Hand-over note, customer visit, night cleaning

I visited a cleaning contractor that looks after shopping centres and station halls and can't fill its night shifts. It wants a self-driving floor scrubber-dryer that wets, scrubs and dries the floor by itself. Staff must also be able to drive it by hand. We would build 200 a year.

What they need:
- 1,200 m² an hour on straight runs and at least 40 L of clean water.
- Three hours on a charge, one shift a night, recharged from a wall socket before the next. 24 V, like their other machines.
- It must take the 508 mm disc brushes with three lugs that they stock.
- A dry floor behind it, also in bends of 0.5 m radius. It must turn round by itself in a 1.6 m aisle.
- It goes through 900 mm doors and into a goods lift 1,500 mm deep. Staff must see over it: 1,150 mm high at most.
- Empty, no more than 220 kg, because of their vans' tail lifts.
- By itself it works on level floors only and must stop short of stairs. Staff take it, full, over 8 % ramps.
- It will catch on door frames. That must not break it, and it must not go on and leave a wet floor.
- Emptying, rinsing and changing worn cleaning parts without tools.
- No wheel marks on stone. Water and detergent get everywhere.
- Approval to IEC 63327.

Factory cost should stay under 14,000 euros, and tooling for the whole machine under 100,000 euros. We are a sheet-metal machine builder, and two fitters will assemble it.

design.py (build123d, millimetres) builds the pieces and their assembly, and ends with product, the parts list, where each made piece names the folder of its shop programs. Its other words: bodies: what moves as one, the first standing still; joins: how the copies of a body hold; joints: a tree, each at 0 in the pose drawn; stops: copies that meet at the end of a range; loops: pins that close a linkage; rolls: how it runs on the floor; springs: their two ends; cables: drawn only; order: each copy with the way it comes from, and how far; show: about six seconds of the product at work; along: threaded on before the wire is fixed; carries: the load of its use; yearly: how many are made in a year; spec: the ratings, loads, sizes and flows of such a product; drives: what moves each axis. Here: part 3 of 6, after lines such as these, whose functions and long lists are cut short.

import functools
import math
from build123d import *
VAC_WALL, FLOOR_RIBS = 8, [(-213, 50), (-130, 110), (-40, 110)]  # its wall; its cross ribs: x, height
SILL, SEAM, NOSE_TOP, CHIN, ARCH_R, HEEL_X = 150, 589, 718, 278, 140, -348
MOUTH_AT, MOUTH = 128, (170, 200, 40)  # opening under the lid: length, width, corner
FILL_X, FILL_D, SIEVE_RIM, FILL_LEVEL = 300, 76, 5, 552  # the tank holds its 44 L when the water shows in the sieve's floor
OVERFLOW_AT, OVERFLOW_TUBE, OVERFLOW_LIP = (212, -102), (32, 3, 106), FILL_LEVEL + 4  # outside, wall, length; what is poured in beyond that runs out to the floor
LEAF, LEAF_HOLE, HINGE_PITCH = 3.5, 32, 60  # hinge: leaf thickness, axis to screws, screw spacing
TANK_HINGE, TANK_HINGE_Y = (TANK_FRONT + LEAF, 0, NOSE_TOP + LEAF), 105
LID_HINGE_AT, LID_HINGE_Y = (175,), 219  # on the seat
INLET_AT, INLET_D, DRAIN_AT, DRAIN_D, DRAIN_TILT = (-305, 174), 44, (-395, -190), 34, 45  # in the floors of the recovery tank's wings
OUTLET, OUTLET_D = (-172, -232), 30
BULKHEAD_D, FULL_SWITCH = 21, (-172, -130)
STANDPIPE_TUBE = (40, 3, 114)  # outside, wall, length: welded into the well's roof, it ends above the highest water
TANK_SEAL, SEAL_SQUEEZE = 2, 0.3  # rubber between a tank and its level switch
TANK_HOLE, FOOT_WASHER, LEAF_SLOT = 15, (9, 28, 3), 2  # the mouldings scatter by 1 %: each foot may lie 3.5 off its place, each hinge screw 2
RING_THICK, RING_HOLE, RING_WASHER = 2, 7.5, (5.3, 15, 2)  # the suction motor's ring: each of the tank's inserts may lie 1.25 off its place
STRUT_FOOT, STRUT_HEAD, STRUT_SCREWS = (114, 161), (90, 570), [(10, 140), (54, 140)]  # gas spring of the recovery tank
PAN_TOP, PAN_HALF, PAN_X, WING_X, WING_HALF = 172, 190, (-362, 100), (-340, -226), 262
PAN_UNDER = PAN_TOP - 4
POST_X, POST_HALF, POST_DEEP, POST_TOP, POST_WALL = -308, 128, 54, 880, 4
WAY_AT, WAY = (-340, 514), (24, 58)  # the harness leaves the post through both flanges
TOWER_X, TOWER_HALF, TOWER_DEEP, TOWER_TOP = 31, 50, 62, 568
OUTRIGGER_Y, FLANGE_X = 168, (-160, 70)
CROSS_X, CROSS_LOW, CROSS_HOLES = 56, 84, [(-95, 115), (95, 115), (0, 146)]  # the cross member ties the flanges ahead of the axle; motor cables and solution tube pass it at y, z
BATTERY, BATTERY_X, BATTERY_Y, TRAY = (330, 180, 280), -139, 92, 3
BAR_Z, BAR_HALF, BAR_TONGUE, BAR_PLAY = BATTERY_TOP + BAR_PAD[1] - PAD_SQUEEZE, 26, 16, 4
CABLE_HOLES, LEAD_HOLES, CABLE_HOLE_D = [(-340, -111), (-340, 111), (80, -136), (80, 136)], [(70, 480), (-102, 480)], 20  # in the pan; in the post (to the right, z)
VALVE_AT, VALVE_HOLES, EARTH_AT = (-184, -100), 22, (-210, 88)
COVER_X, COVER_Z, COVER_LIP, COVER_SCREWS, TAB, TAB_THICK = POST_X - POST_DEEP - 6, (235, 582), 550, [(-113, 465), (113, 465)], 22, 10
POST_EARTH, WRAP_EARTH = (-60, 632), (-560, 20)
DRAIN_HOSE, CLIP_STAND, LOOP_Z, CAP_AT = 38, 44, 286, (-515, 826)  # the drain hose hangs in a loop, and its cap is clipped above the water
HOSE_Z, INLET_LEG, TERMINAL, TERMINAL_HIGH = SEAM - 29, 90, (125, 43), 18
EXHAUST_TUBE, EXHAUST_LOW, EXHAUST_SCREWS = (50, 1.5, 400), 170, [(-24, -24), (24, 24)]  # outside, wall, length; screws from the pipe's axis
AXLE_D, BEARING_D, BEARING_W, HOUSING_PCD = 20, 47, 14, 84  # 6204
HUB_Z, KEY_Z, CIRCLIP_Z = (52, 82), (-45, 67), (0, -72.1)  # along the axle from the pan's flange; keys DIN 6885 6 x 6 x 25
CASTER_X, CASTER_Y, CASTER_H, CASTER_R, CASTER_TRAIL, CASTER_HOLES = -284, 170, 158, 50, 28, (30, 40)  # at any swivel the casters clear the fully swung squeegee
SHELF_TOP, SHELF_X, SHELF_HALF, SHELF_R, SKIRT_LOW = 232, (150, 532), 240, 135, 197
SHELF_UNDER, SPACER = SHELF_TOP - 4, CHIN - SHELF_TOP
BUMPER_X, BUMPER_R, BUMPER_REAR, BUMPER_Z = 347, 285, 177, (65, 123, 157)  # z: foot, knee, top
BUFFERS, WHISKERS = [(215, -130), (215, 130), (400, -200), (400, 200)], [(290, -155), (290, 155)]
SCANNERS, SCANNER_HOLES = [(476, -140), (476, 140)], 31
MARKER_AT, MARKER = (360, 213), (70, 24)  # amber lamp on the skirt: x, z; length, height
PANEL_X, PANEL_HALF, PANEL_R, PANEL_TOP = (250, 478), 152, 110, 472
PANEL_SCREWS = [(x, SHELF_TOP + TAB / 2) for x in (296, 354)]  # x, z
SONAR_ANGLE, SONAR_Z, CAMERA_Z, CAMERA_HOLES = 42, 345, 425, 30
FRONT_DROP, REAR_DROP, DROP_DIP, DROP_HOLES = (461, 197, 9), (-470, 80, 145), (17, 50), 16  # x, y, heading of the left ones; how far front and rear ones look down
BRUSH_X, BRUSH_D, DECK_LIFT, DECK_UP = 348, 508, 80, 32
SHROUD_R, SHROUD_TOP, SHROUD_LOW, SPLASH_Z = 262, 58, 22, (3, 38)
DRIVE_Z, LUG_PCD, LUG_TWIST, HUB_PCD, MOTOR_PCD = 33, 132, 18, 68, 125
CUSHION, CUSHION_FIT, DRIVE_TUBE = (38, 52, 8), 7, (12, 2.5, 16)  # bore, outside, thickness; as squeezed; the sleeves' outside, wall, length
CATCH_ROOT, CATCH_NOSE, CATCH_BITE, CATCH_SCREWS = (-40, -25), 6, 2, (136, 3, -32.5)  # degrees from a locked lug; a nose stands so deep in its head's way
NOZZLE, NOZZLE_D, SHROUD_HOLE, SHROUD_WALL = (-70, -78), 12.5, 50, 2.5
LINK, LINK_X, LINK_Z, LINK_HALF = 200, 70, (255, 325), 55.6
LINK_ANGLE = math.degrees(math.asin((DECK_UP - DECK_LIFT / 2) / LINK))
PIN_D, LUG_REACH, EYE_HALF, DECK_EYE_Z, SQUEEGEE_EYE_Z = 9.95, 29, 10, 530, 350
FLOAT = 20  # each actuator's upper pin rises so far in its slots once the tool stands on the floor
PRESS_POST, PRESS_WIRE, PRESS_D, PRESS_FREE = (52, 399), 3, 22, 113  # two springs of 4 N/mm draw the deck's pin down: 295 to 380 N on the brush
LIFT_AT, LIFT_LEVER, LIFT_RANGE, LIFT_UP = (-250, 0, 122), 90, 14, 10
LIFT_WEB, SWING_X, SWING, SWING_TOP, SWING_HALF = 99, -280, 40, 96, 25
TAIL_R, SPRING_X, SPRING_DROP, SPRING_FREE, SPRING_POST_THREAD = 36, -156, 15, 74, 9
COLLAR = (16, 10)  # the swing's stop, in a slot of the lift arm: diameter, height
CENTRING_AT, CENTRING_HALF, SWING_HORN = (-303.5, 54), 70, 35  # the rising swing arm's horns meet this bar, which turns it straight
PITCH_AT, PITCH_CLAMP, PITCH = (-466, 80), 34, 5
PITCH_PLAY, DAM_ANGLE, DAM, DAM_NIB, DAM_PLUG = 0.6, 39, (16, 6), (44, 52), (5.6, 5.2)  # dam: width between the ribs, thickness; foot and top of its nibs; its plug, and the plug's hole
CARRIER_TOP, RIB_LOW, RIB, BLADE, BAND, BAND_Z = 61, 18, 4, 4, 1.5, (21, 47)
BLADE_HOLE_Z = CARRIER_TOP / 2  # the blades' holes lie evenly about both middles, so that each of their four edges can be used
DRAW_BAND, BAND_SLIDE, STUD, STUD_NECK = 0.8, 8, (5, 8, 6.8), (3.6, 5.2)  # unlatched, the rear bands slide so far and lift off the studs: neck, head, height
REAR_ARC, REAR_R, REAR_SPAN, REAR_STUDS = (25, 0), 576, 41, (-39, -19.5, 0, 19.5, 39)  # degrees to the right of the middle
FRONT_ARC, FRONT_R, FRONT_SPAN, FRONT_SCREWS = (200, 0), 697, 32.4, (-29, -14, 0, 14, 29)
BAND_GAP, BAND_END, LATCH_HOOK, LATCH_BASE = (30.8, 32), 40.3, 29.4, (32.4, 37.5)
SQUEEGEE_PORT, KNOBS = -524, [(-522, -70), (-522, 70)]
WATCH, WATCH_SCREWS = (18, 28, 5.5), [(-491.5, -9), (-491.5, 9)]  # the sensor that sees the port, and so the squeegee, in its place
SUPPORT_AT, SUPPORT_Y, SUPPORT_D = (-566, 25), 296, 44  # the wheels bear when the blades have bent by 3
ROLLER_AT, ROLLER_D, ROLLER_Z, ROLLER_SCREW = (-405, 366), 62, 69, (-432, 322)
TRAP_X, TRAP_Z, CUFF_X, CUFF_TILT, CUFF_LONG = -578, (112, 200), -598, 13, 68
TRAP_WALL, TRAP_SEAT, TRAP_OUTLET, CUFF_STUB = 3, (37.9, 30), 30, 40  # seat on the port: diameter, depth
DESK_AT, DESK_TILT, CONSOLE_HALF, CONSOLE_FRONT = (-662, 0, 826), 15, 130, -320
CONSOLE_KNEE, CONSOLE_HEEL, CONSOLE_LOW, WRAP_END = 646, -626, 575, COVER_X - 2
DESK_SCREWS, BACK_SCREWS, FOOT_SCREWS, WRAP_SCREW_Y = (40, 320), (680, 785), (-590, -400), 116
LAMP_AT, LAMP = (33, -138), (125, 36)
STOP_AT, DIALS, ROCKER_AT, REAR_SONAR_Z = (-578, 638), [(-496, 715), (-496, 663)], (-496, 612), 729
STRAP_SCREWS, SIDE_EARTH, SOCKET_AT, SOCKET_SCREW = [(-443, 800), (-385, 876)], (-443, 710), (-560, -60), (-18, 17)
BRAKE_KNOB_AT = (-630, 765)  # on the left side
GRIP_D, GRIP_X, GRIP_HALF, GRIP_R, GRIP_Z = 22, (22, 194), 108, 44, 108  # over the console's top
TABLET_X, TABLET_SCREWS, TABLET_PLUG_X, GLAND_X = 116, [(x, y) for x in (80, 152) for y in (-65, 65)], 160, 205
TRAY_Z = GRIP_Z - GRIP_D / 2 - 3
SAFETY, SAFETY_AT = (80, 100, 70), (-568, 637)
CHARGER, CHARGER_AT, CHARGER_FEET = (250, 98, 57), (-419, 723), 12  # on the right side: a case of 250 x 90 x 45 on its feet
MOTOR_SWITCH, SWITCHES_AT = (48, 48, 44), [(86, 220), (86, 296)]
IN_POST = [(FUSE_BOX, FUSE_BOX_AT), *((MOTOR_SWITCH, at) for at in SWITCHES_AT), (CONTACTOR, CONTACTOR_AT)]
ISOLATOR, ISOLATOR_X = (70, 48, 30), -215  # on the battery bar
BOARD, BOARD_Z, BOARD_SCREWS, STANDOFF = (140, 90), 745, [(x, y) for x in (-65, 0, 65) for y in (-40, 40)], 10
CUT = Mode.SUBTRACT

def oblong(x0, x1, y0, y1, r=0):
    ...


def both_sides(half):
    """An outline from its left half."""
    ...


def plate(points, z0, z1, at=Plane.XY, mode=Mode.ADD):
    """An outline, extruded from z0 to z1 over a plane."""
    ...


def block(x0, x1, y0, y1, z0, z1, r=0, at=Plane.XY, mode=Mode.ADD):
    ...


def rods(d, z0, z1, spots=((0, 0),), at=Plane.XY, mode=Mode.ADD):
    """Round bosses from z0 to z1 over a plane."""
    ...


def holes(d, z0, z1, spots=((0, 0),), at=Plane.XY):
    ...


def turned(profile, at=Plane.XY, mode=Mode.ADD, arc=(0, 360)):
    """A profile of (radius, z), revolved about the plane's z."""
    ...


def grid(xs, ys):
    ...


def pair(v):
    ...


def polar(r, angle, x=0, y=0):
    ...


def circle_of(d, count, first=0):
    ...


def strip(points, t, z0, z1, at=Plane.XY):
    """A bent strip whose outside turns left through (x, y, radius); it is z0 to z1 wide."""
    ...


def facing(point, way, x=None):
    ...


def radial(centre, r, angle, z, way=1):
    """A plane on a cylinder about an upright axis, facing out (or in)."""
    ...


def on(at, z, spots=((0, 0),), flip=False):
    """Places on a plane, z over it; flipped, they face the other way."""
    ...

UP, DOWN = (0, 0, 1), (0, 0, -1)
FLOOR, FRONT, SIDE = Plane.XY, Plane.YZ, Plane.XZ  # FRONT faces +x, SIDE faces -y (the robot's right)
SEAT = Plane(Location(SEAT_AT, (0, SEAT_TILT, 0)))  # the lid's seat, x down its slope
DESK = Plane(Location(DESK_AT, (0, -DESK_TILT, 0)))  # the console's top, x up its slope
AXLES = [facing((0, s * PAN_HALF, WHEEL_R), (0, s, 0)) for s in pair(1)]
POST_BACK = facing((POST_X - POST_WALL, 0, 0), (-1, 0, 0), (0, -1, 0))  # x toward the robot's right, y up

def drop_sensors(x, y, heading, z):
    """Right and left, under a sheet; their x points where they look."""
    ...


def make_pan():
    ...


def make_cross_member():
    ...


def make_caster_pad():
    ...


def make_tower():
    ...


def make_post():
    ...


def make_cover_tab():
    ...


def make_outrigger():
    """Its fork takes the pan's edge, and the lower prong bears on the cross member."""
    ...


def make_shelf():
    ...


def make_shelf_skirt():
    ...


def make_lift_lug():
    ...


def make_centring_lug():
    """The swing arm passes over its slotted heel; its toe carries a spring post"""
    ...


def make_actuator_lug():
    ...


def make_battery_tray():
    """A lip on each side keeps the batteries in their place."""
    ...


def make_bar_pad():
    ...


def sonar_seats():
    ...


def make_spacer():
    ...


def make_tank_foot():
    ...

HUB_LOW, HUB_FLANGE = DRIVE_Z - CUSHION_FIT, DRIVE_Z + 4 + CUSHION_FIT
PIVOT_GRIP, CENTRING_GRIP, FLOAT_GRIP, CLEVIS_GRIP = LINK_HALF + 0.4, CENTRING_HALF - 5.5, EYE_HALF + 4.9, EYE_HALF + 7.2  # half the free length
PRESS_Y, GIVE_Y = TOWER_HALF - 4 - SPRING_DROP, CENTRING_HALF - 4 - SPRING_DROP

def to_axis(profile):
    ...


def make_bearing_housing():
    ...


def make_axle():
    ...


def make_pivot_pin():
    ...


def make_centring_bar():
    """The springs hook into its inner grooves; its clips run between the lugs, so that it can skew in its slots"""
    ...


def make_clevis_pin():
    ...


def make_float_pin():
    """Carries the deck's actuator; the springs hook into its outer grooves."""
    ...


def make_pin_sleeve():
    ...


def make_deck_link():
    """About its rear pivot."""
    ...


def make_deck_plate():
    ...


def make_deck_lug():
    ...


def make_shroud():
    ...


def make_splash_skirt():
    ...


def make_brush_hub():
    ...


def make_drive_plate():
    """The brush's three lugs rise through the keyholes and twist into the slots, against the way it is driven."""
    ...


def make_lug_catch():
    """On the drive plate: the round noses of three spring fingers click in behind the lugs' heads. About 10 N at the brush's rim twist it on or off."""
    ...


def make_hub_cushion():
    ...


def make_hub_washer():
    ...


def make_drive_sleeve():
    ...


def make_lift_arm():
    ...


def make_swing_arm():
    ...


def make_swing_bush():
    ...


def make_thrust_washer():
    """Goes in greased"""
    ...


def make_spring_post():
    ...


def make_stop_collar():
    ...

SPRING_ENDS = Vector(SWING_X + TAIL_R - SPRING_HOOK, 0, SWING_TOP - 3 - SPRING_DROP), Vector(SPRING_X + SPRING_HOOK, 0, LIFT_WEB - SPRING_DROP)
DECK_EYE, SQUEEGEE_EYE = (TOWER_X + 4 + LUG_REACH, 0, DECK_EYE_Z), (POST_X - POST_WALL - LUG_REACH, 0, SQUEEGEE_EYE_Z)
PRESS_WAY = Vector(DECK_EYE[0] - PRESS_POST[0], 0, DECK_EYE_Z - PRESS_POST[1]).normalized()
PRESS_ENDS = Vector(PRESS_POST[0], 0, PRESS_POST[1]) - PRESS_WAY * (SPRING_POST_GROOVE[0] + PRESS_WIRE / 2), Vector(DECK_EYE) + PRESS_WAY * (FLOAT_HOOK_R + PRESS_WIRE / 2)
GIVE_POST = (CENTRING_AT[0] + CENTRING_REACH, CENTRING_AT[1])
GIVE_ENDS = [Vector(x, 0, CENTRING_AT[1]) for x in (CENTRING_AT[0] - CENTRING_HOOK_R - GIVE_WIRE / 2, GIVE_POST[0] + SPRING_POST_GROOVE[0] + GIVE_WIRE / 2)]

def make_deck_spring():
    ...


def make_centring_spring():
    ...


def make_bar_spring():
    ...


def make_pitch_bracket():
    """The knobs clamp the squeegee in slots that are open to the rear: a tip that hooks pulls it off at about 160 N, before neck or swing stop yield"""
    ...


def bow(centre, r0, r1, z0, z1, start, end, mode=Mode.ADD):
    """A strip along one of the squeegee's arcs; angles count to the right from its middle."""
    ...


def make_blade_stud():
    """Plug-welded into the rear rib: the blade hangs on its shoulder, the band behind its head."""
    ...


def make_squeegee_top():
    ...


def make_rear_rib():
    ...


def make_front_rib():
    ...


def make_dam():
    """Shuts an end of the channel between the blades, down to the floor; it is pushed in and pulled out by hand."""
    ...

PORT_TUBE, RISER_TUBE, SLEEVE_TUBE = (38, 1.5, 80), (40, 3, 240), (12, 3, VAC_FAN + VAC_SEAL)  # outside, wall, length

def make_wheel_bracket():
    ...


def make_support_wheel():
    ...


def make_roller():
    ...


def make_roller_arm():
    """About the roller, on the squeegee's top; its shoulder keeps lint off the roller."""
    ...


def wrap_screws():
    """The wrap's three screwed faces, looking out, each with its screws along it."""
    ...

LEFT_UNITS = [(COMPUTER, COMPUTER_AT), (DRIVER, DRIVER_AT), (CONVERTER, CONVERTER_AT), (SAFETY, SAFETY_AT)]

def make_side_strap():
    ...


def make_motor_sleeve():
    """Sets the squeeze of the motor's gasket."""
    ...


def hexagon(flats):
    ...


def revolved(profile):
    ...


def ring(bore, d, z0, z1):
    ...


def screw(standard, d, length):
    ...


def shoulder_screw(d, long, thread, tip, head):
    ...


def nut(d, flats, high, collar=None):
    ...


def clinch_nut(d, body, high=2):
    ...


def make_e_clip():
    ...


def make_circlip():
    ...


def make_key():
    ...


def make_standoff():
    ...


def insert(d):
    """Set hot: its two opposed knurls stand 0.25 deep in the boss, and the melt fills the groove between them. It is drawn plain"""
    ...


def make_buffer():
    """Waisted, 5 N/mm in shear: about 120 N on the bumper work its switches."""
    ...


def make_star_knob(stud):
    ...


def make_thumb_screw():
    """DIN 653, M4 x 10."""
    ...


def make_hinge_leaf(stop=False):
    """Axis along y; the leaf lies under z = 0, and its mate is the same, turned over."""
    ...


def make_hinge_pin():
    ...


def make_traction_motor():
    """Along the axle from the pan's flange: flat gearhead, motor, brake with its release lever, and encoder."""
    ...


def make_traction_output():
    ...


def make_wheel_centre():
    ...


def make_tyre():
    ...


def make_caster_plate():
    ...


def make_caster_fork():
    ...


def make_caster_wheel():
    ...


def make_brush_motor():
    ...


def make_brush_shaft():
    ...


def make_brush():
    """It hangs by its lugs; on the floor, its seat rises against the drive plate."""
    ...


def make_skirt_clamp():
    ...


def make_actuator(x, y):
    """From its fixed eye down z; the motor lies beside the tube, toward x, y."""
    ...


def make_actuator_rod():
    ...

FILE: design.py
# ---------------------------------------------------------------- bought: water
def tank_seal(wall):
    """Its flange lies on the tank, its bead behind the wall."""
    r, bore = BULKHEAD_D / 2, BULKHEAD_D / 2 - TANK_SEAL
    return revolved([(bore, -TANK_SEAL), (r + 4, -TANK_SEAL), (r + 4, 0), (r + SEAL_SQUEEZE, 0), (r + SEAL_SQUEEZE, wall), (r + 0.9, wall + 0.2), (r - 0.5, wall + 3), (bore, wall + 3)])


def quarter_bend(d, bore, radius, inlet, outlet):
    """A pipe that comes along z to the corner at the origin, and leaves along x."""
    with BuildPart() as pipe:
        with BuildLine(SIDE) as way:
            FilletPolyline((0, -inlet), (0, 0), (outlet, 0), radius=radius)
        with BuildSketch(FLOOR.offset(-inlet)):
            Circle(d / 2)
            Circle(bore / 2, mode=CUT)
        sweep(path=way.wire())
    return pipe.part


G_HALF, G_PITCH, WELD_FLANGE = 20.96, 1.814, 5  # G1/2, ISO 228; thickness of the weld-on fittings' flanges
TUBE_D, TUBE_SEAT, OUTLET_Z = 12, 14, SILL - 18  # the solution tube, and how deep it stands in its push-in sockets


def make_tank_boss():
    return revolved([(G_HALF / 2, -WELD_FLANGE), (20, -WELD_FLANGE), (20, 0), (OUTLET_D / 2, 0), (OUTLET_D / 2, 8), (G_HALF / 2, 8)])


def make_strainer():
    """Screwed into the tank's boss, with a shut-off cock in its neck."""
    outlet = [(0, OUTLET_Z - SILL)]
    with BuildPart() as body:
        turned(to_axis([(14, -45), (14, -WELD_FLANGE), (G_HALF / 2, -WELD_FLANGE), (G_HALF / 2, 7)]))
        rods(44, -16, 30, [(0, -45)], FRONT)
        rods(18, -34, 0, outlet, SIDE)
        holes(13, -45, 10)
        holes(38, -16, 27, [(0, -45)], FRONT)
        holes(8, -35, 0, outlet, SIDE)
        holes(TUBE_D + 0.1, -35, TUBE_SEAT - 34, outlet, SIDE)
    return body.part


def make_strainer_cap():
    with BuildPart() as cap:
        rods(50, -33, -16, [(0, -45)], FRONT)
        rods(5, -33, -16, [(y, z - 45) for y, z in circle_of(50, 10)], FRONT)
        rods(38, -16, -8, [(0, -45)], FRONT)
    return cap.part


def make_valve():
    with BuildPart() as valve:
        block(-28, 28, -14, 14, 0, 4, 4)
        block(-14, 14, -14, 14, 4, 48, 3)
        rods(30, 48, 80)
        rods(18, -36, 36, [(0, 36)], SIDE)
        holes(8, -37, 37, [(0, 36)], SIDE)
        for ends in ((-37, TUBE_SEAT - 36), (36 - TUBE_SEAT, 37)):
            holes(TUBE_D + 0.1, *ends, [(0, 36)], SIDE)
        holes(4.5, 0, 4, grid(pair(VALVE_HOLES), [0]))
    return valve.part


def make_nozzle():
    return revolved([(4, -10), (6, -10), (6, 0), (9, 0), (9, 24), (TUBE_D / 2 + 0.05, 24), (TUBE_D / 2 + 0.05, 24 - TUBE_SEAT), (4, 24 - TUBE_SEAT)])


RISER_SEAT, BEND_SEAT, BEND_R = 8, 20, 26  # the riser stands so deep in the elbow, and in the bend


def make_elbow():
    """Welded to the tank's floor from below; the suction hose's cuff goes on its spigot, 38 across."""
    drop = HOSE_Z - SEAM
    with BuildPart() as elbow:
        turned([(0, VAC_WALL), (INLET_D / 2, VAC_WALL), (INLET_D / 2, 0), (27, 0), (27, -WELD_FLANGE), (23, -WELD_FLANGE), (23, drop - 21, 18), (0, drop - 21)])
        rods(38, -INLET_LEG, 0, [(0, drop)], FRONT)
        holes(RISER_TUBE[0], -RISER_SEAT, 10)
        holes(34, drop - 8, 0)
        holes(31, -INLET_LEG - 1, 0, [(0, drop)], FRONT)
    return elbow.part


SPIGOT = facing((0, 0, -10), (0, *polar(1, DRAIN_TILT - 90)))  # z along the drain's spigot, down and inward
DRAIN_CUFF = (22, 46)  # along the spigot


def make_drain_spigot():
    """Welded to the tank's floor from below, and flush inside."""
    with BuildPart() as spigot:
        turned([(0, VAC_WALL), (DRAIN_D / 2, VAC_WALL), (DRAIN_D / 2, 0), (26, 0), (26, -WELD_FLANGE), (17, -WELD_FLANGE), (17, -27, 16), (0, -27)])
        rods(32, 0, DRAIN_CUFF[1] - 2, at=SPIGOT)
        holes(26, -14, 10)
        holes(26, 0, 50, at=SPIGOT)
    return spigot.part


def make_exhaust_seal():
    """Stretched over the pipe's rim, 4 % under its size; as the tank shuts, the elbow squeezes its sponge by a third."""
    r, grip = EXHAUST_TUBE[0] / 2, 1
    return revolved([(17, 12), (17, 0), (r - grip, 0), (r - grip, -10), (r + 3, -10), (r + 3, 12)])


BALL_D, BALL_AT, BALL_SEAT = 60, (68, 58), (38, 125)  # behind the standpipe, over the well; the seat's bore and height. It shuts at 47 L
CAGE_SOCKET = 14  # the cage is clamped so deep on the standpipe's top, clear of the water
BALL_RISE = round(BALL_SEAT[1] - math.sqrt(BALL_D ** 2 - BALL_SEAT[0] ** 2) / 2 - BALL_AT[1] - 0.05, 1)


def make_float_cage():
    """The ball lies well below its seat, in a wide cage: the air passes beside and over it, and cannot lift it."""
    (back, z), (bore, seat) = BALL_AT, BALL_SEAT
    floor, (d, wall, top) = z - BALL_D / 2, STANDPIPE_TUBE
    with BuildPart() as cage:
        rods(d + 6, top - CAGE_SOCKET, top + 16)
        rods(BALL_D + 22, floor - 3, seat + 3, [(-back, 0)])
        rods(52, seat, seat + 33, [(-back, 0)])
        plate([(0, top), (-22, top), (-29, seat), (-back, seat), (-back, seat + 33), (-38, seat + 33), (0, top + 24)], -18, 18, SIDE)
        holes(d - 0.08, top - CAGE_SOCKET, top)
        holes(d - 2 * wall, top, top + 13)
        holes(BALL_D + 16, floor, seat, [(-back, 0)])
        holes(bore, seat - 1, seat + 30, [(-back, 0)])
        plate([(-3, top + 3), (-20, top + 3), (-27, seat + 3), (-back, seat + 3), (-back, seat + 30), (-38, seat + 30), (-3, top + 22)], -15, 15, SIDE, CUT)
        for a in range(60, 301, 48):  # a stainless mesh in these windows keeps spray, foam and lint from the motor
            block(-13, 13, floor + 2, seat - 5, -8, 1, 0, radial((-back, 0), BALL_D / 2 + 11, a, 0), CUT)
    return cage.part


def make_lid_gasket():
    """Pushed into the tank's mouth; the lid squeezes its bulb by a third."""
    length, width, corner = MOUTH
    with BuildPart() as gasket:
        for grow, z0, z1, mode in ((14, 0, 2 * LEAF + 3.5, Mode.ADD), (0.2, -VAC_WALL, 0, Mode.ADD), (-3, -VAC_WALL, 12, CUT)):
            block(*pair(length / 2 + grow), *pair(width / 2 + grow), z0, z1, corner + grow, mode=mode)
    return gasket.part


def make_float_ball():
    with BuildPart() as ball:
        Sphere(BALL_D / 2)
    return ball.part


def make_level_switch(long, wall):
    stem = BULKHEAD_D / 2 - TANK_SEAL + SEAL_SQUEEZE
    return revolved(to_axis([(8, -14), (8, -5), (15, -5), (15, -TANK_SEAL), (stem, -TANK_SEAL), (stem, wall + 3),
                             (stem + 0.8, wall + 3), (4, wall + 9), (4, long - 34), (8, long - 32), (8, long - 6), (4, long - 4), (4, long)]))


def make_sieve():
    low = FILL_LEVEL - NOSE_TOP
    with BuildPart() as sieve:
        turned([(0, low), (32, low), (FILL_D / 2 - 0.4, -14), (FILL_D / 2 - 0.4, 0), (46, 0), (46, SIEVE_RIM), (FILL_D / 2 - 3, SIEVE_RIM), (FILL_D / 2 - 3, -14), (30, low + 2), (0, low + 2)])
        holes(8, low - 1, low + 3, [(0, 0), *circle_of(36, 8)])
    return sieve.part


def make_drain_clip():
    """Its jaws open away from the sheet that carries it."""
    r = DRAIN_HOSE / 2
    with BuildPart() as clip:
        block(-12, 12, -9, 9, 0, CLIP_STAND - 15)
        rods(DRAIN_HOSE + 6, -9, 9, [(0, CLIP_STAND)], SIDE)
        holes(DRAIN_HOSE, -10, 10, [(0, CLIP_STAND)], SIDE)
        block(0.8 - r, r - 0.8, -10, 10, CLIP_STAND, CLIP_STAND + 30, mode=CUT)
        holes(5.5, 0, 5)
        holes(10, 5, CLIP_STAND)
    return clip.part


def make_drain_cap():
    r = DRAIN_HOSE / 2
    return revolved(to_axis([(r, -22), (r + 3, -9.1), (r, -9.1), (r, 9.1), (r + 3, 9.1), (r + 3, 24, 3)]))


def make_latch():
    r, z = REAR_R + BLADE + DRAW_BAND, sum(BAND_Z) / 2
    first, last = LATCH_BASE
    with BuildPart() as latch:
        bow(REAR_ARC, r, r + 1.5, z - 10, z + 10, first, last)
        bow(REAR_ARC, r + 1.5, r + 10, z - 9, z + 9, first + 1.2, last - 0.3)
        for side in pair(7):
            bow(REAR_ARC, r + 1, r + 4, z + side - 1.5, z + side + 1.5, LATCH_HOOK - 0.3, first + 2)
        bow(REAR_ARC, r + 1, r + 4, z - 7, z + 7, LATCH_HOOK - 0.3, LATCH_HOOK + 0.2)
        bow(REAR_ARC, r - DRAW_BAND, r + 2, z - 5, z + 5, LATCH_HOOK - 0.1, LATCH_HOOK + 0.19)
    return latch.part


def make_earth_strap():
    with BuildPart() as strap:
        strip([(-12, 0), (16, 0, 6), (16, PAN_UNDER)], 3, -10, 10, SIDE)
        holes(4.5, -1, 4)
    return strap.part


# ---------------------------------------------------------------- bought: electrics
BATTERY_POLES, FUSE_HIGH, LUG_HIGH, RELAY_PITCH = grid(pair(TERMINAL[0]), [-TERMINAL[1]]), 26, 12, 14
SOCKET, ISOLATOR_EAR = (80, 96, 30), 5.5


def make_battery():
    x, y, high = BATTERY[0] / 2, BATTERY[1] / 2, BATTERY[2]
    with BuildPart() as battery:
        block(2 - x, x - 2, 2 - y, y - 2, 0, high - 30, 8)
        fillet(battery.faces().sort_by(Axis.Z)[0].edges(), 3)
        block(-x, x, -y, y, high - 30, high, 8)
        rods(20, high, high + TERMINAL_HIGH, BATTERY_POLES)
        holes(8, high + 4, high + TERMINAL_HIGH, BATTERY_POLES)
    return battery.part


def pole_cover(d, high):
    """An insulated lug on a battery's pole, with its captive M8 screw."""
    return revolved(to_axis([(4, -10), (4, 0), (10.5, 0), (10.5, -16), (d / 2, -16), (d / 2, high, 4)]))


def unit(size, ear, fins=0, plugs=2, duct=0):
    """A cased unit with an ear at each end, and sockets on both flanks."""
    x, y, high = size[0] / 2, size[1] / 2, size[2]
    with BuildPart() as case:
        block(-x, x, -y + 4, y - 4, 0, high, 3)
        block(-x - 12, x + 12, -10, 10, 0, ear, 4)
        holes(4.5, 0, ear, grid(pair(x + 6), [0]))
        if duct:
            block(12 - x, x - 12, -y, y, 0, duct, mode=CUT)  # air passes under it
        for k in range(fins):
            at = (k - (fins - 1) / 2) * (2 * y - 16) / fins
            block(-x, x, at - 2.5, at + 2.5, high - 8, high, mode=CUT)
        for k in range(plugs):
            at = (k - (plugs - 1) / 2) * 2 * x / plugs
            block(at - 7, at + 7, -y, y, high / 2 - 7, high / 2 + 7)
    return case.part


def make_motor_switch():
    with BuildPart() as switch:
        add(unit(MOTOR_SWITCH, 4))
        rods(10, MOTOR_SWITCH[2], MOTOR_SWITCH[2] + 6)  # the breaker's button
    return switch.part


def power_unit(size):
    """Contactor or fuse box; the hood on its upper half covers the M6 studs and their lugs for 16 mm2."""
    with BuildPart() as case:
        add(unit((*size[:2], size[2] - 4), 4, 0, 0))
        block(-8, size[0] / 2, *pair(size[1] / 2), 10, size[2], 3)
    return case.part


def make_charger():
    with BuildPart() as charger:
        add(unit(CHARGER, 4, 7, 0, CHARGER_FEET))
        block(-CHARGER[0] / 2, 30 - CHARGER[0] / 2, -40, 40, CHARGER[2] - 8, CHARGER[2])  # sockets for mains, batteries and interlock
    return charger.part


def make_squeegee_sensor():
    long, wide, high = WATCH
    with BuildPart() as sensor:
        block(WATCH_SCREWS[0][0] + 6 - long, WATCH_SCREWS[0][0] + 6, *pair(wide / 2), 0, high, 2)
        holes(3.4, 0, high, WATCH_SCREWS)
    return sensor.part


def make_isolator():
    with BuildPart() as switch:
        add(unit(ISOLATOR, ISOLATOR_EAR))
        rods(34, ISOLATOR[2], ISOLATOR[2] + 6)
        block(-22, 22, -5, 5, ISOLATOR[2] + 6, ISOLATOR[2] + 22, 4)
    return switch.part


def make_safety_relay():
    with BuildPart() as relay:
        add(unit(SAFETY, 4, 0, 0))
        for k in range(-2, 3):  # terminal strips
            block(k * RELAY_PITCH - 5, k * RELAY_PITCH + 5, *pair(2.5 * RELAY_PITCH), SAFETY[2], SAFETY[2] + 4)
    return relay.part


def make_mains_inlet():
    with BuildPart() as box:
        add(unit(SOCKET, 4, 0, 1))
        holes(4, 4 - SOCKET[1] / 2, 14 - SOCKET[1] / 2, [SOCKET_SCREW], SIDE)  # its cover's screw
    return box.part


def make_drop_sensor(dip):
    """Down from the sheet that carries it, looking along x."""
    upper, lower = (14, 12), polar(24, 90 + dip, 14, 12)  # the lens's face, along and down
    with BuildPart() as sensor:
        plate([(-24, 0), (upper[0], 0), upper, lower, (-24, lower[1])], -10, 10, SIDE)
        block(-6, 6, -DROP_HOLES - 6, DROP_HOLES + 6, 0, 4, 3)
        holes(14, -1, 1, at=facing(((upper[0] + lower[0]) / 2, 0, (upper[1] + lower[1]) / 2), (math.cos(math.radians(dip)), 0, math.sin(math.radians(dip)))))
        holes(4.5, 0, 4, grid([0], pair(DROP_HOLES)))
    return sensor.part


def make_run_lever():
    """Under the handle's tray; the fingers draw its two paddles, one for each drive wheel, up toward the grip."""
    x, y = TABLET_SCREWS[1]
    with BuildPart() as lever:
        block(x - 9, x + 9, *pair(y + 9), TRAY_Z - 4, TRAY_Z, 6)
        block(x - 20, x + 9, -38, 38, TRAY_Z - 24, TRAY_Z, 4)
        plate(both_sides([(x - 19, 24), (GRIP_X[0] + 16, 24, 6), (GRIP_X[0] + 10, 62, 6), (GRIP_X[0] - 8, 62, 6)]), TRAY_Z - 21, TRAY_Z - 16)
        block(GRIP_X[0] - 9, x - 20, -2, 2, TRAY_Z - 22, TRAY_Z - 15, mode=CUT)  # parts the paddles
        holes(4.5, TRAY_Z - 4, TRAY_Z, TABLET_SCREWS[:2])
    return lever.part


def make_edge_trim():
    x, y = WAY[0] / 2, WAY[1] / 2
    with BuildPart() as trim:
        for grow, z0, z1, mode in ((1.5, 0, 1.5, Mode.ADD), (0.3, -POST_WALL, 0, Mode.ADD), (1, -POST_WALL - 1.5, -POST_WALL, Mode.ADD), (-3, -8, 2, CUT)):
            block(*pair(x + grow), *pair(y + grow), z0, z1, 9 + grow, mode=mode)
    return trim.part


def make_hose_clamp(r=21.5):
    with BuildPart() as clamp:
        turned(oblong(r, r + 0.8, 4, 14))
        block(-r - 8.5, -r - 0.5, -9, 9, 4, 14, 3)
    return clamp.part


def lamp(size):
    x, y = size[0] / 2, size[1] / 2
    with BuildPart() as lens:
        block(-x, x, -y, y, 0, 10, 4)
        fillet(lens.faces().sort_by(Axis.Z)[-1].edges(), 3)
        holes(4.5, 0, 10, grid(pair(x - 8), [0]))
        holes(8.4, 4, 10, grid(pair(x - 8), [0]))
    return lens.part


def panel_device(*head):
    """For a 22 mm hole, IEC 60947-5-1."""
    return revolved(to_axis([(10, -40), (10, -16), (11, -16), (11, 0), *head]))


def make_selector(key=False):
    with BuildPart() as selector:
        add(panel_device((14, 0), (14, 4), (12, 6), (11, 10 if key else 12)))
        block(-1.2, 1.2, -6, 6, 3, 11, mode=CUT) if key else block(-3, 3, -11, 11, 12, 22, 2, Plane(Rot(0, 0, 35)))
    return selector.part


def make_rocker():
    with BuildPart() as switch:
        block(-8, 8, -9.9, 9.9, -22, 0)
        block(-9.9, 9.9, -9.9, 9.9, -3.5, 0)
        for s in pair(1):  # spring catches
            plate([(s * x, z) for x, z in ((7, -22), (9.9, -22), (9.9, -10), (10.5, -4.05), (9.3, -4.05), (8.9, -10), (8.9, -19), (7, -19))], -4, 4, SIDE)
        block(-13, 13, -13, 13, 0, 2, 2)
        plate([(-9, 2), (9, 2), (9, 7), (0, 3.5), (-9, 3)], -8, 8, FRONT)
    return switch.part


def make_scanner():
    with BuildPart() as scanner:
        block(-SCANNER_HOLES - 7, SCANNER_HOLES + 7, -30, 30, 0, 4, 29)
        turned(to_axis([(21, -62), (24, -34), (25, -32), (25, 0), (26.5, 0), (26.5, 15, 4), (17, 15), (16, 13)]))
        holes(4.5, 0, 4, grid(pair(SCANNER_HOLES), [0]))
    return scanner.part


def make_camera():
    with BuildPart() as camera:
        block(-38, 38, -13, 13, -24, 0, 6)
        block(-21.5, 21.5, -7.5, 7.5, 0, 2, 4)
        holes(8, 1, 2, grid((-13, 0, 13), [0]))
        holes(4, -8, 0, grid(pair(CAMERA_HOLES), [0]))
    return camera.part


def make_whisker_switch():
    """On the outrigger's inner face, y up; its whisker hangs through the bumper."""
    with BuildPart() as switch:
        block(-15, 15, -24, 10, 0, 20, 2)
        rods(3, 24, SHELF_UNDER - 16 - BUMPER_Z[2] + 8, [(0, OUTRIGGER_Y - 2 - WHISKERS[1][1])], SIDE)
        holes(4.5, 0, 20, grid(pair(10), [0]))
    return switch.part


def make_tablet():
    with BuildPart() as tablet:
        block(-60, 60, -85, 85, 0, 20, 12)
        fillet(tablet.faces().sort_by(Axis.Z)[-1].edges(), 3)
        block(-46, 46, -72, 72, 19, 20, mode=CUT)
        holes(4, 0, 8, [(x - TABLET_X, y) for x, y in TABLET_SCREWS])
    return tablet.part


def make_screen():
    with BuildPart() as screen:
        block(-46, 46, -72, 72, 19, 20)
    return screen.part


# ---------------------------------------------------------------- places
def across(base, spots, y):
    """On a pin's axis, y to either side of the middle and facing out: right, left, right, left ..."""
    return [base * Location((x, s * y, z), (-90 * s, 0, 0)) for x, z in spots for s in pair(1)]


def along_pin(base, spots):
    return [base * Location((x, 0, z), (90, 0, 0)) for x, z in spots]


def actuator_places(eye, tip):
    """Case and rod, from the fixed eye to the moving one."""
    up = (Vector(eye) - Vector(tip)).normalized()
    return [Plane(p, (up.Z, 0, -up.X), up) for p in (eye, tip)]


def seated(size, place, ear):
    return [place * Pos(x, 0, ear) for x in pair(size[0] / 2 + 6)]


HERE = Location()
DECK = Pos(BRUSH_X, 0, DECK_UP)
LINKS = [Location((LINK_X, 0, z), (0, -LINK_ANGLE, 0)) for z in LINK_Z]  # lower, upper
RAISED = Location(LIFT_AT, (0, LIFT_UP, 0)) * Pos(-Vector(LIFT_AT))  # the squeegee, lifted for travel
CARRIED = Plane(RAISED)

LIFT_PINS = [LIFT_AT[::2], (LIFT_AT[0] - LIFT_LEVER, LIFT_AT[2])]
DECK_TIP, SQUEEGEE_TIP = (LINKS[1] * Pos(LINK / 2, 0, 0)).position, (RAISED * Pos(LIFT_PINS[1][0], 0, LIFT_AT[2])).position
DECK_ACTUATOR, SQUEEGEE_ACTUATOR = actuator_places(DECK_EYE, DECK_TIP), actuator_places(SQUEEGEE_EYE, SQUEEGEE_TIP)
EYES = [DECK_EYE[::2], SQUEEGEE_EYE[::2]]
PINNED = [(LINKS[0], [(0, 0), (LINK, 0)]), (LINKS[1], [(0, 0), (LINK, 0), (LINK / 2, 0)]), (RAISED, LIFT_PINS)]
CASTERS = [Pos(CASTER_X, y, CASTER_H) for y in pair(CASTER_Y)]
CLIP_SEATS = [facing((COVER_X, 0, LOOP_Z), (-1, 0, 0), UP).location, facing((CAP_AT[0], CONSOLE_HALF, CAP_AT[1]), (0, 1, 0), (-1, 0, 0)).location]
DRAIN_CAP = (CAP_AT[0], CONSOLE_HALF + CLIP_STAND, CAP_AT[1])
DRAIN_WAY, INLET_WAY = Pos(*DRAIN_AT, SEAM) * SPIGOT.location, facing((INLET_AT[0] - INLET_LEG + CUFF_STUB, INLET_AT[1], HOSE_Z), (-1, 0, 0)).location
RISER_TOP, EXHAUST_TOP = SEAM - RISER_SEAT + RISER_TUBE[2], EXHAUST_LOW + EXHAUST_TUBE[2]
DROPS = drop_sensors(*FRONT_DROP, SHELF_UNDER) + drop_sensors(*REAR_DROP, CONSOLE_LOW)
DROP_EARS = [place * Pos(0, y, 0) for place in DROPS for y in pair(DROP_HOLES)]
POLES = [(BATTERY_X + end * TERMINAL[0], s * (BATTERY_Y + TERMINAL[1])) for end in pair(1) for s in pair(1)]  # plus, minus, and the two that are linked
ISOLATOR_PLACE, BRAKE_KNOB = Pos(ISOLATOR_X, 0, BAR_Z + 3), across(HERE, [BRAKE_KNOB_AT], CONSOLE_HALF)[1]
PANEL_FACE = FRONT.shift_origin((0, 0, CAMERA_Z)).offset(PANEL_X[1])
SCANNER_PLACES = [Location((x, y, SHELF_TOP), (0, 0, -math.copysign(45, y))) for x, y in SCANNERS]
WHISKER_PLACES = [facing((WHISKERS[0][0], s * (OUTRIGGER_Y - 2), SHELF_UNDER - 16), (0, -s, 0), (s, 0, 0)).location for s in pair(1)]
MARKERS = across(HERE, [MARKER_AT], SHELF_HALF)
LAMPS = across(DESK.location, [LAMP_AT], CONSOLE_HALF)
POST_PLACES = [POST_BACK.location * Location((*at, 0), (0, 0, 90)) for _, at in IN_POST]
LEFT_PLACES = [facing((x, CONSOLE_HALF - 2, z), (0, -1, 0), UP).location for _, (x, z) in LEFT_UNITS]
SOCKET_PLACE = Location((*SOCKET_AT, CONSOLE_LOW), (180, 0, 0))
CHARGER_PLACE = facing((CHARGER_AT[0], 2 - CONSOLE_HALF, CHARGER_AT[1]), (0, 1, 0), UP).location
OVERFLOW_LOW = OVERFLOW_LIP - OVERFLOW_TUBE[2]
OVERFLOW_WAY = Location((*OVERFLOW_AT, OVERFLOW_LOW + DRAIN_CUFF[1] - 2), (180, 0, 0))  # z down the overflow's cuff
STUDS = on(FLOOR, CONSOLE_LOW, [WRAP_EARTH], True) + on(SIDE, CONSOLE_HALF, [SIDE_EARTH])  # earth studs of wrap and right side
BOARD_FACE = POST_BACK.shift_origin((POST_X - POST_WALL, 0, BOARD_Z))
STRAP_ANGLE = math.degrees(math.atan2(STRAP_SCREWS[1][1] - STRAP_SCREWS[0][1], STRAP_SCREWS[1][0] - STRAP_SCREWS[0][0]))
HINGES = [*(Pos(TANK_HINGE[0], y, TANK_HINGE[2]) for y in pair(TANK_HINGE_Y)), SEAT.location * Location((LID_HINGE_AT[0], LID_HINGE_Y, LEAF), (0, 0, -90))]
LEAVES = [*HINGES, *(h * Rot(0, -angle, 0) * Rot(180, 0, 0) for h, angle in zip(HINGES, (90, 90, 0)))]  # fixed, then moving
LEAF_SCREWS = [leaf * Pos(LEAF_HOLE, y, 0) for leaf in LEAVES for y in pair(HINGE_PITCH / 2)]
ROLLER_ARMS = [RAISED * Location((ROLLER_AT[0], s * ROLLER_AT[1], CARRIER_TOP), (0, 0, s * math.degrees(math.atan2(ROLLER_AT[1] - ROLLER_SCREW[1], ROLLER_AT[0] - ROLLER_SCREW[0])))) for s in pair(1)]
SUPPORTS = across(RAISED, [SUPPORT_AT], SUPPORT_Y)
BLADE_STUDS = [RAISED * radial(REAR_ARC, REAR_R, 180 + a, BLADE_HOLE_Z).location for a in REAR_STUDS]
FRONT_BAND = [RAISED * radial(FRONT_ARC, FRONT_R - BLADE - BAND - 0.04, 180 + a, BLADE_HOLE_Z, -1).location for a in FRONT_SCREWS]
SPRING_WAY = (SPRING_ENDS[1] - SPRING_ENDS[0]).normalized()
STRUT_Y = OUTRIGGER_Y - 12
STRUT = actuator_places(*((x, STRUT_Y, z) for x, z in (STRUT_HEAD, STRUT_FOOT)))
WRAP_SEATS = [place for face, spots in wrap_screws() for place in on(face, 0, grid(spots, pair(WRAP_SCREW_Y)))]
DAM_ROOT, DAM_TURN = polar(REAR_R - RIB, 180 + DAM_ANGLE, *REAR_ARC), DAM_ANGLE - 4.5
DAM_SEATS = [facing((x, -s * y, 0), (*polar(1, 90 - s * DAM_TURN), 0), UP) for x, y in [polar(DAM[0] / 2 - 0.2, DAM_TURN, *DAM_ROOT)] for s in pair(1)]
DAMS = [RAISED * seat.location for seat in DAM_SEATS]
FLIP = Rot(180, 0, 0)
BEHIND = Pos(0, 0, -2) * FLIP  # on the far face of a 2 mm sheet
LAMP_SCREWS = [place * Pos(x, 0, 0) for places, size in ((MARKERS, MARKER), (LAMPS, LAMP)) for place in places for x in pair(size[0] / 2 - 8)]
UNIT_EARS = [at for (size, _), place in zip(LEFT_UNITS, LEFT_PLACES) for at in seated(size, place, 0)]
SONARS = [seat.location for seat in [*sonar_seats(), facing((DESK_AT[0], 0, REAR_SONAR_Z), (-1, 0, 0))]]
NUT_SAG = PANEL_R - 2 - math.sqrt((PANEL_R - 2) ** 2 - hexagon(24)[0][0] ** 2)  # a sensor nut meets the curved panel with its corners

if __name__ == "__main__":
    pad, lift_lug, lug, outrigger, spacer, buffer = make_caster_pad(), make_lift_lug(), make_actuator_lug(), make_outrigger(), make_spacer(), make_buffer()
    gearmotor, output, housing, axle, key, circlip = make_traction_motor(), make_traction_output(), make_bearing_housing(), make_axle(), make_key(), make_circlip()
    outer_ring, inner_ring, seal = ring(29.3, BEARING_D, 0, BEARING_W), ring(AXLE_D, 28.6, 0, BEARING_W), ring(25, 40, 0, 7)
    centre, tyre, end_washer = make_wheel_centre(), make_tyre(), ring(8.4, 36, 0, 3)
    caster_plate, fork, caster_wheel = make_caster_plate(), make_caster_fork(), make_caster_wheel()
    link, deck_lug, pivot_pin, deck_spring, sleeve, e_clip, rod = make_deck_link(), make_deck_lug(), make_pivot_pin(), make_deck_spring(), make_pin_sleeve(), make_e_clip(), make_actuator_rod()
    bush = revolved([(5, -1), (9, -1), (9, 0), (6.01, 0), (6.01, 4), (5, 4)])
    spring_post, bar_spring, bracket, support, roller, roller_arm = make_spring_post(), make_bar_spring(), make_wheel_bracket(), make_support_wheel(), make_roller(), make_roller_arm()
    roller_screw, m6_nut, star_knob = shoulder_screw(8, 16, 6, 11, (13, 5.5)), nut(6, 10, 5.2, 7), make_star_knob(12)
    scanner, whisker, marker, side_lamp, battery, motor_switch = make_scanner(), make_whisker_switch(), lamp(MARKER), lamp(LAMP), make_battery(), make_motor_switch()
    sonar = revolved(to_axis([(8, -22), (8, -16), (9, -16), (9, 0), (15, 0), (15, 2), (12, 4), (8, 4), (8, 3)]))
    front_drop, drop_sensor, sensor_nut, centring_lug, drain_clip, hose_clamp, pole_lug = *map(make_drop_sensor, DROP_DIP), nut(18, 24, 4), make_centring_lug(), make_drain_clip(), make_hose_clamp(), pole_cover(26, LUG_HIGH)
    cuff = revolved([(18, 8), (20, 6), (26, 6, 2), (26, 44), (23, CUFF_LONG, 2), (18, CUFF_LONG)])
    button, dial, panel_nut, strap, standoff = panel_device((13, 0), (13, 5), (11, 5), (11, 9, 2)), make_selector(), nut(22, 27, 5), make_side_strap(), make_standoff()
    leaf, hinge_pin, m5_insert, m8_insert = make_hinge_leaf(), make_hinge_pin(), insert(5), insert(8)
    m4_clinch, m5_clinch, m4_nut, m5_nut = clinch_nut(4, 7.9), clinch_nut(5, 8.7), nut(4, 7, 3.2, 5), nut(5, 8, 4.7, 6.2)
    pan_grommet = revolved([(8, -6), (11, -6), (11, -4), (CABLE_HOLE_D / 2 + 0.3, -4), (CABLE_HOLE_D / 2 + 0.3, 0), (12, 0), (12, 2), (8, 2)])
    m6_clinch, weld_nut, m8_nut, stay_eye, tab, trim, dam = clinch_nut(6, 11, 4), nut(6, 11, 5), nut(8, 13, 6.8, 9.2), ring(8.4, 14, 0, 1.5), make_cover_tab(), make_edge_trim(), make_dam()
    slot_washer, strut_screw, roller_axle, motor_sleeve = ring(10.5, 30, 0, 2.5), shoulder_screw(10, 20, 8, 13, (16, 7)), shoulder_screw(8, 25, 6, 11, (13, 5.5)), make_motor_sleeve()
    cushion, drive_sleeve, blade_stud, thumb_screw, ring_washer = make_hub_cushion(), make_drive_sleeve(), make_blade_stud(), make_thumb_screw(), ring(*RING_WASHER[:2], 0, RING_WASHER[2])
    tank_foot, foot_washer, bar_pad, drain_cuff = make_tank_foot(), ring(*FOOT_WASHER[:2], 0, FOOT_WASHER[2]), make_bar_pad(), ring(31, 43, *DRAIN_CUFF)
    clinch_stud = revolved(to_axis([(2, -12), (2, -2), (2.25, -2), (2.25, 0), (3, 0), (3, 0.4)]))  # its head is pressed flush into the sheet
    wheels = [a.location for a in AXLES]

    assembly = Compound(children=[
        HERE * make_pan(),  # Pan-1
        *[place * pad for place in CASTERS],  # Caster pad
        HERE * make_cross_member(),  # Cross member-1
        *[place * lift_lug for y in pair(TOWER_HALF - 2) for place in on(SIDE, y, LIFT_PINS[:1])],  # Lift lug
        *[place * centring_lug for y in pair(CENTRING_HALF - 2) for place in on(SIDE, y, [CENTRING_AT])],  # Centring lug
        HERE * make_tower(),  # Tower-1
        HERE * make_post(),  # Post-1
        *[place * Rot(0, 0, 180 * k) * lug for k, (x, z) in enumerate(EYES) for y in pair(EYE_HALF + 2.5) for place in on(SIDE, y, [(x, z + FLOAT / 2)])],  # Actuator lug
        *[place * tab for place in on(FRONT, COVER_X + 2, COVER_SCREWS) + across(HERE, PANEL_SCREWS, PANEL_HALF - 2 - TAB_THICK)],  # Cover tab
        *[place * trim for place in across(HERE, [WAY_AT], POST_HALF)],  # Edge trim
        *[Pos(0, y, 0) * outrigger for y in pair(OUTRIGGER_Y)],  # Outrigger
        HERE * make_shelf(),  # Shelf-1
        HERE * make_shelf_skirt(),  # Shelf skirt-1
        Pos(BATTERY_X, 0, PAN_TOP) * make_battery_tray(),  # Battery tray-1
        *[place * pan_grommet for place in on(FLOOR, PAN_TOP, CABLE_HOLES) + on(POST_BACK, -POST_WALL, LEAD_HOLES, True) + on(FRONT, CROSS_X + 4, CROSS_HOLES)],  # Pan grommet

        *[place * gearmotor for place in wheels],  # Traction motor
        *[place * output for place in wheels],  # Traction output
        *[place * housing for place in wheels],  # Bearing housing
        *[place * Pos(0, 0, 2 * BEARING_W) * seal for place in wheels],  # Shaft seal
        *[place * Pos(0, 0, z) * outer_ring for place in wheels for z in (BEARING_W, 0)],  # Bearing outer ring
        *[place * Pos(0, 0, z) * inner_ring for place in wheels for z in (BEARING_W, 0)],  # Bearing inner ring
        *[place * axle for place in wheels],  # Axle
        *[place * Pos(0, 0, z) * circlip for place in wheels for z in CIRCLIP_Z],  # Circlip
        *[place * Pos(0, 0, z) * key for place in wheels for z in KEY_Z],  # Key
        *[place * screw("ISO4762", 8, 25) for a in AXLES for place in on(a, 10, circle_of(HOUSING_PCD, 4, 45))],  # Housing screw
        *[place * centre for place in wheels],  # Wheel centre
        *[place * tyre for place in wheels],  # Tyre
        *[place * Pos(0, 0, HUB_Z[1]) * end_washer for place in wheels],  # End washer
        *[place * Pos(0, 0, HUB_Z[1] + 3) * screw("ISO4017", 8, 16) for place in wheels],  # End screw
        *[place * caster_plate for place in CASTERS],  # Caster plate
        *[place * fork for place in CASTERS],  # Caster fork
        *[place * Location((-CASTER_TRAIL, 0, CASTER_R - CASTER_H), (90, 0, 0)) * caster_wheel for place in CASTERS],  # Caster wheel
        *[place * screw("ISO4017", 8, 12) for c in CASTERS for place in on(Plane(c), -4, grid(*map(pair, CASTER_HOLES)), True)],  # Caster screw

        DECK * make_deck_plate(),  # Deck plate-1
        *[DECK * Pos(0, y, 0) * deck_lug for y in pair(TOWER_HALF - 2)],  # Deck lug
        DECK * make_brush_motor(),  # Brush motor-1
        DECK * make_brush_shaft(),  # Brush shaft-1
        DECK * make_shroud(),  # Shroud-1
        *[place * screw("ISO7380", 8, 16) for place in on(Plane(DECK), SHROUD_TOP - SHROUD_WALL, circle_of(MOTOR_PCD, 4, 45), True)],  # Motor screw
        DECK * make_splash_skirt(),  # Splash skirt-1
        DECK * Rot(0, 0, -40) * make_skirt_clamp(),  # Skirt clamp-1
        DECK * Pos(*NOZZLE, SHROUD_TOP) * make_nozzle(),  # Nozzle-1
        DECK * Location((*NOZZLE, SHROUD_TOP - SHROUD_WALL), (180, 0, 0)) * nut(12, 18, 6),  # Nozzle nut-1
        DECK * make_brush_hub(),  # Brush hub-1
        DECK * Pos(0, 0, DRIVE_Z) * make_drive_plate(),  # Drive plate-1
        DECK * Pos(0, 0, DRIVE_Z + 4) * make_lug_catch(),  # Lug catch-1
        *[place * screw("ISO7380", 4, 8) for place in on(Plane(DECK), DRIVE_Z + 8, circle_of(*CATCH_SCREWS))],  # Catch screw
        *[DECK * Pos(0, 0, z) * cushion for z in (HUB_FLANGE - CUSHION_FIT / 2, HUB_LOW + CUSHION_FIT / 2)],  # Hub cushion
        *[place * drive_sleeve for place in on(Plane(DECK), HUB_FLANGE, circle_of(HUB_PCD, 4, 45), True)],  # Drive sleeve
        *[place * screw("ISO4762", 6, 25) for place in on(Plane(DECK), HUB_FLANGE - DRIVE_TUBE[2], circle_of(HUB_PCD, 4, 45), True)],  # Hub screw
        DECK * Pos(0, 0, HUB_LOW - 3) * make_hub_washer(),  # Hub washer-1
        DECK * Location((0, 0, HUB_LOW - 3), (180, 0, 0)) * screw("ISO4017", 8, 16),  # End screw-3
        DECK * make_brush(),  # Brush-1
        *[place * link for place in LINKS],  # Deck link
        *[place * bush for base, spots in PINNED for place in across(base, spots, LINK_HALF - 4)],  # Pivot bush
        *[place * pivot_pin for base, spots in PINNED for place in along_pin(base, spots)],  # Pivot pin
        *[place * Rot(0, 0, -90 * s) * e_clip for base, spots in PINNED for place, s in zip(across(base, spots, PIVOT_GRIP + 0.02), pair(-1) * 3)],  # E-clip
        along_pin(HERE, EYES)[0] * make_float_pin(),  # Float pin-1
        along_pin(HERE, EYES)[1] * make_clevis_pin(),  # Clevis pin-1
        *[place * Rot(0, 0, 90 * s) * e_clip for place, s in zip(across(HERE, EYES[:1], FLOAT_GRIP + 0.02) + across(HERE, EYES[1:], CLEVIS_GRIP + 0.02)[1:], (-1, 1, 1))],  # E-clip
        along_pin(HERE, [CENTRING_AT])[0] * make_centring_bar(),  # Centring bar-1
        *[place * Rot(0, 0, 90 * s) * e_clip for place, s in zip(across(HERE, [CENTRING_AT], CENTRING_GRIP + 0.02), pair(1))],  # E-clip
        *[place * slot_washer for place in across(HERE, EYES[1:], CLEVIS_GRIP - 2.5)],  # Slot washer
        *[facing(PRESS_ENDS[0] + (0, y, 0), tuple(PRESS_WAY)).location * deck_spring for y in pair(PRESS_Y)],  # Deck spring
        *[place * sleeve for base, spots in PINNED[1:] for place in across(base, spots[-1:], EYE_HALF + 0.2)],  # Pin sleeve
        DECK_ACTUATOR[0].location * make_actuator(1, 0),  # Deck actuator-1
        DECK_ACTUATOR[1].location * rod,  # Deck rod-1
        SQUEEGEE_ACTUATOR[0].location * make_actuator(0, 1),  # Squeegee actuator-1
        SQUEEGEE_ACTUATOR[1].location * rod,  # Squeegee rod-1

        RAISED * make_lift_arm(),  # Lift arm-1
        RAISED * Pos(SWING_X, 0, SWING_TOP) * make_thrust_washer(),  # Thrust washer-1
        RAISED * make_swing_arm(),  # Swing arm-1
        RAISED * Pos(SWING_X, 0, SWING_TOP - 3) * make_swing_bush(),  # Swing bush-1
        RAISED * Pos(SWING_X, 0, LIFT_WEB - 12) * ring(13, 37, 0, 3),  # Swing washer-1
        RAISED * Location((SWING_X, 0, LIFT_WEB - 12), (180, 0, 0)) * shoulder_screw(12, 12, 10, 16, (18, 9)),  # Swing screw-1
        RAISED * Pos(SWING_X, 0, LIFT_WEB + 4) * nut(10, 16, 8.4, 11.4),  # Swing nut-1
        *[RAISED * Pos(x, 0, z) * spring_post for x, z in ((SWING_X + TAIL_R, SWING_TOP - 3), (SPRING_X, LIFT_WEB))],  # Spring post
        RAISED * Pos(SWING_X + TAIL_R, 0, SWING_TOP) * make_stop_collar(),  # Stop collar-1
        RAISED * Pos(SWING_X + TAIL_R, 0, SWING_TOP + COLLAR[1]) * screw("ISO4762", 6, 20),  # Collar screw-1
        RAISED * Pos(SPRING_X, 0, LIFT_WEB + 4) * screw("ISO4762", 6, 10),  # Post screw-1
        *[place * spring_post for place in across(HERE, [PRESS_POST], TOWER_HALF - 4) + across(HERE, [GIVE_POST], CENTRING_HALF - 4)],  # Spring post
        *[place * screw("ISO4762", 6, 10) for place in across(HERE, [PRESS_POST], TOWER_HALF) + across(HERE, [GIVE_POST], CENTRING_HALF)],  # Post screw
        *[facing(GIVE_ENDS[0] + (0, y, 0), (1, 0, 0)).location * bar_spring for y in pair(GIVE_Y)],  # Bar spring
        RAISED * facing(SPRING_ENDS[0], tuple(SPRING_WAY)).location * make_centring_spring(),  # Centring spring-1
        RAISED * make_pitch_bracket(),  # Pitch bracket-1
        RAISED * Pos(0, 0, CARRIER_TOP + 3) * make_squeegee_sensor(),  # Squeegee sensor-1
        *[place * screw("ISO4762", 3, 8) for place in on(CARRIED, CARRIER_TOP + 3 + WATCH[2], WATCH_SCREWS)],  # Watch screw
        across(RAISED, [PITCH_AT], SWING_HALF + 3.05)[0] * screw("ISO4762", 6, 65),  # Pitch bolt-1
        across(RAISED, [PITCH_AT], SWING_HALF + 3.05 + PITCH_PLAY)[1] * m6_nut,  # Lock nut-1
        across(RAISED, [(PITCH_AT[0] + PITCH_CLAMP, PITCH_AT[1])], SWING_HALF + 3.05)[0] * star_knob,  # Star knob-1
        across(RAISED, [(PITCH_AT[0] + PITCH_CLAMP, PITCH_AT[1])], SWING_HALF - 3)[0] * FLIP * m6_clinch,  # Pitch nut-1
        *[place * star_knob for place in on(CARRIED, CARRIER_TOP + 3, KNOBS)],  # Star knob
        *[place * weld_nut for place in on(CARRIED, CARRIER_TOP - 3, KNOBS, True)],  # Weld nut
        *[place * dam for place in DAMS],  # Dam
        RAISED * make_squeegee_top(),  # Squeegee top-1
        RAISED * make_rear_rib(),  # Rear rib-1
        *[place * blade_stud for place in BLADE_STUDS],  # Blade stud
        RAISED * make_front_rib(),  # Front rib-1
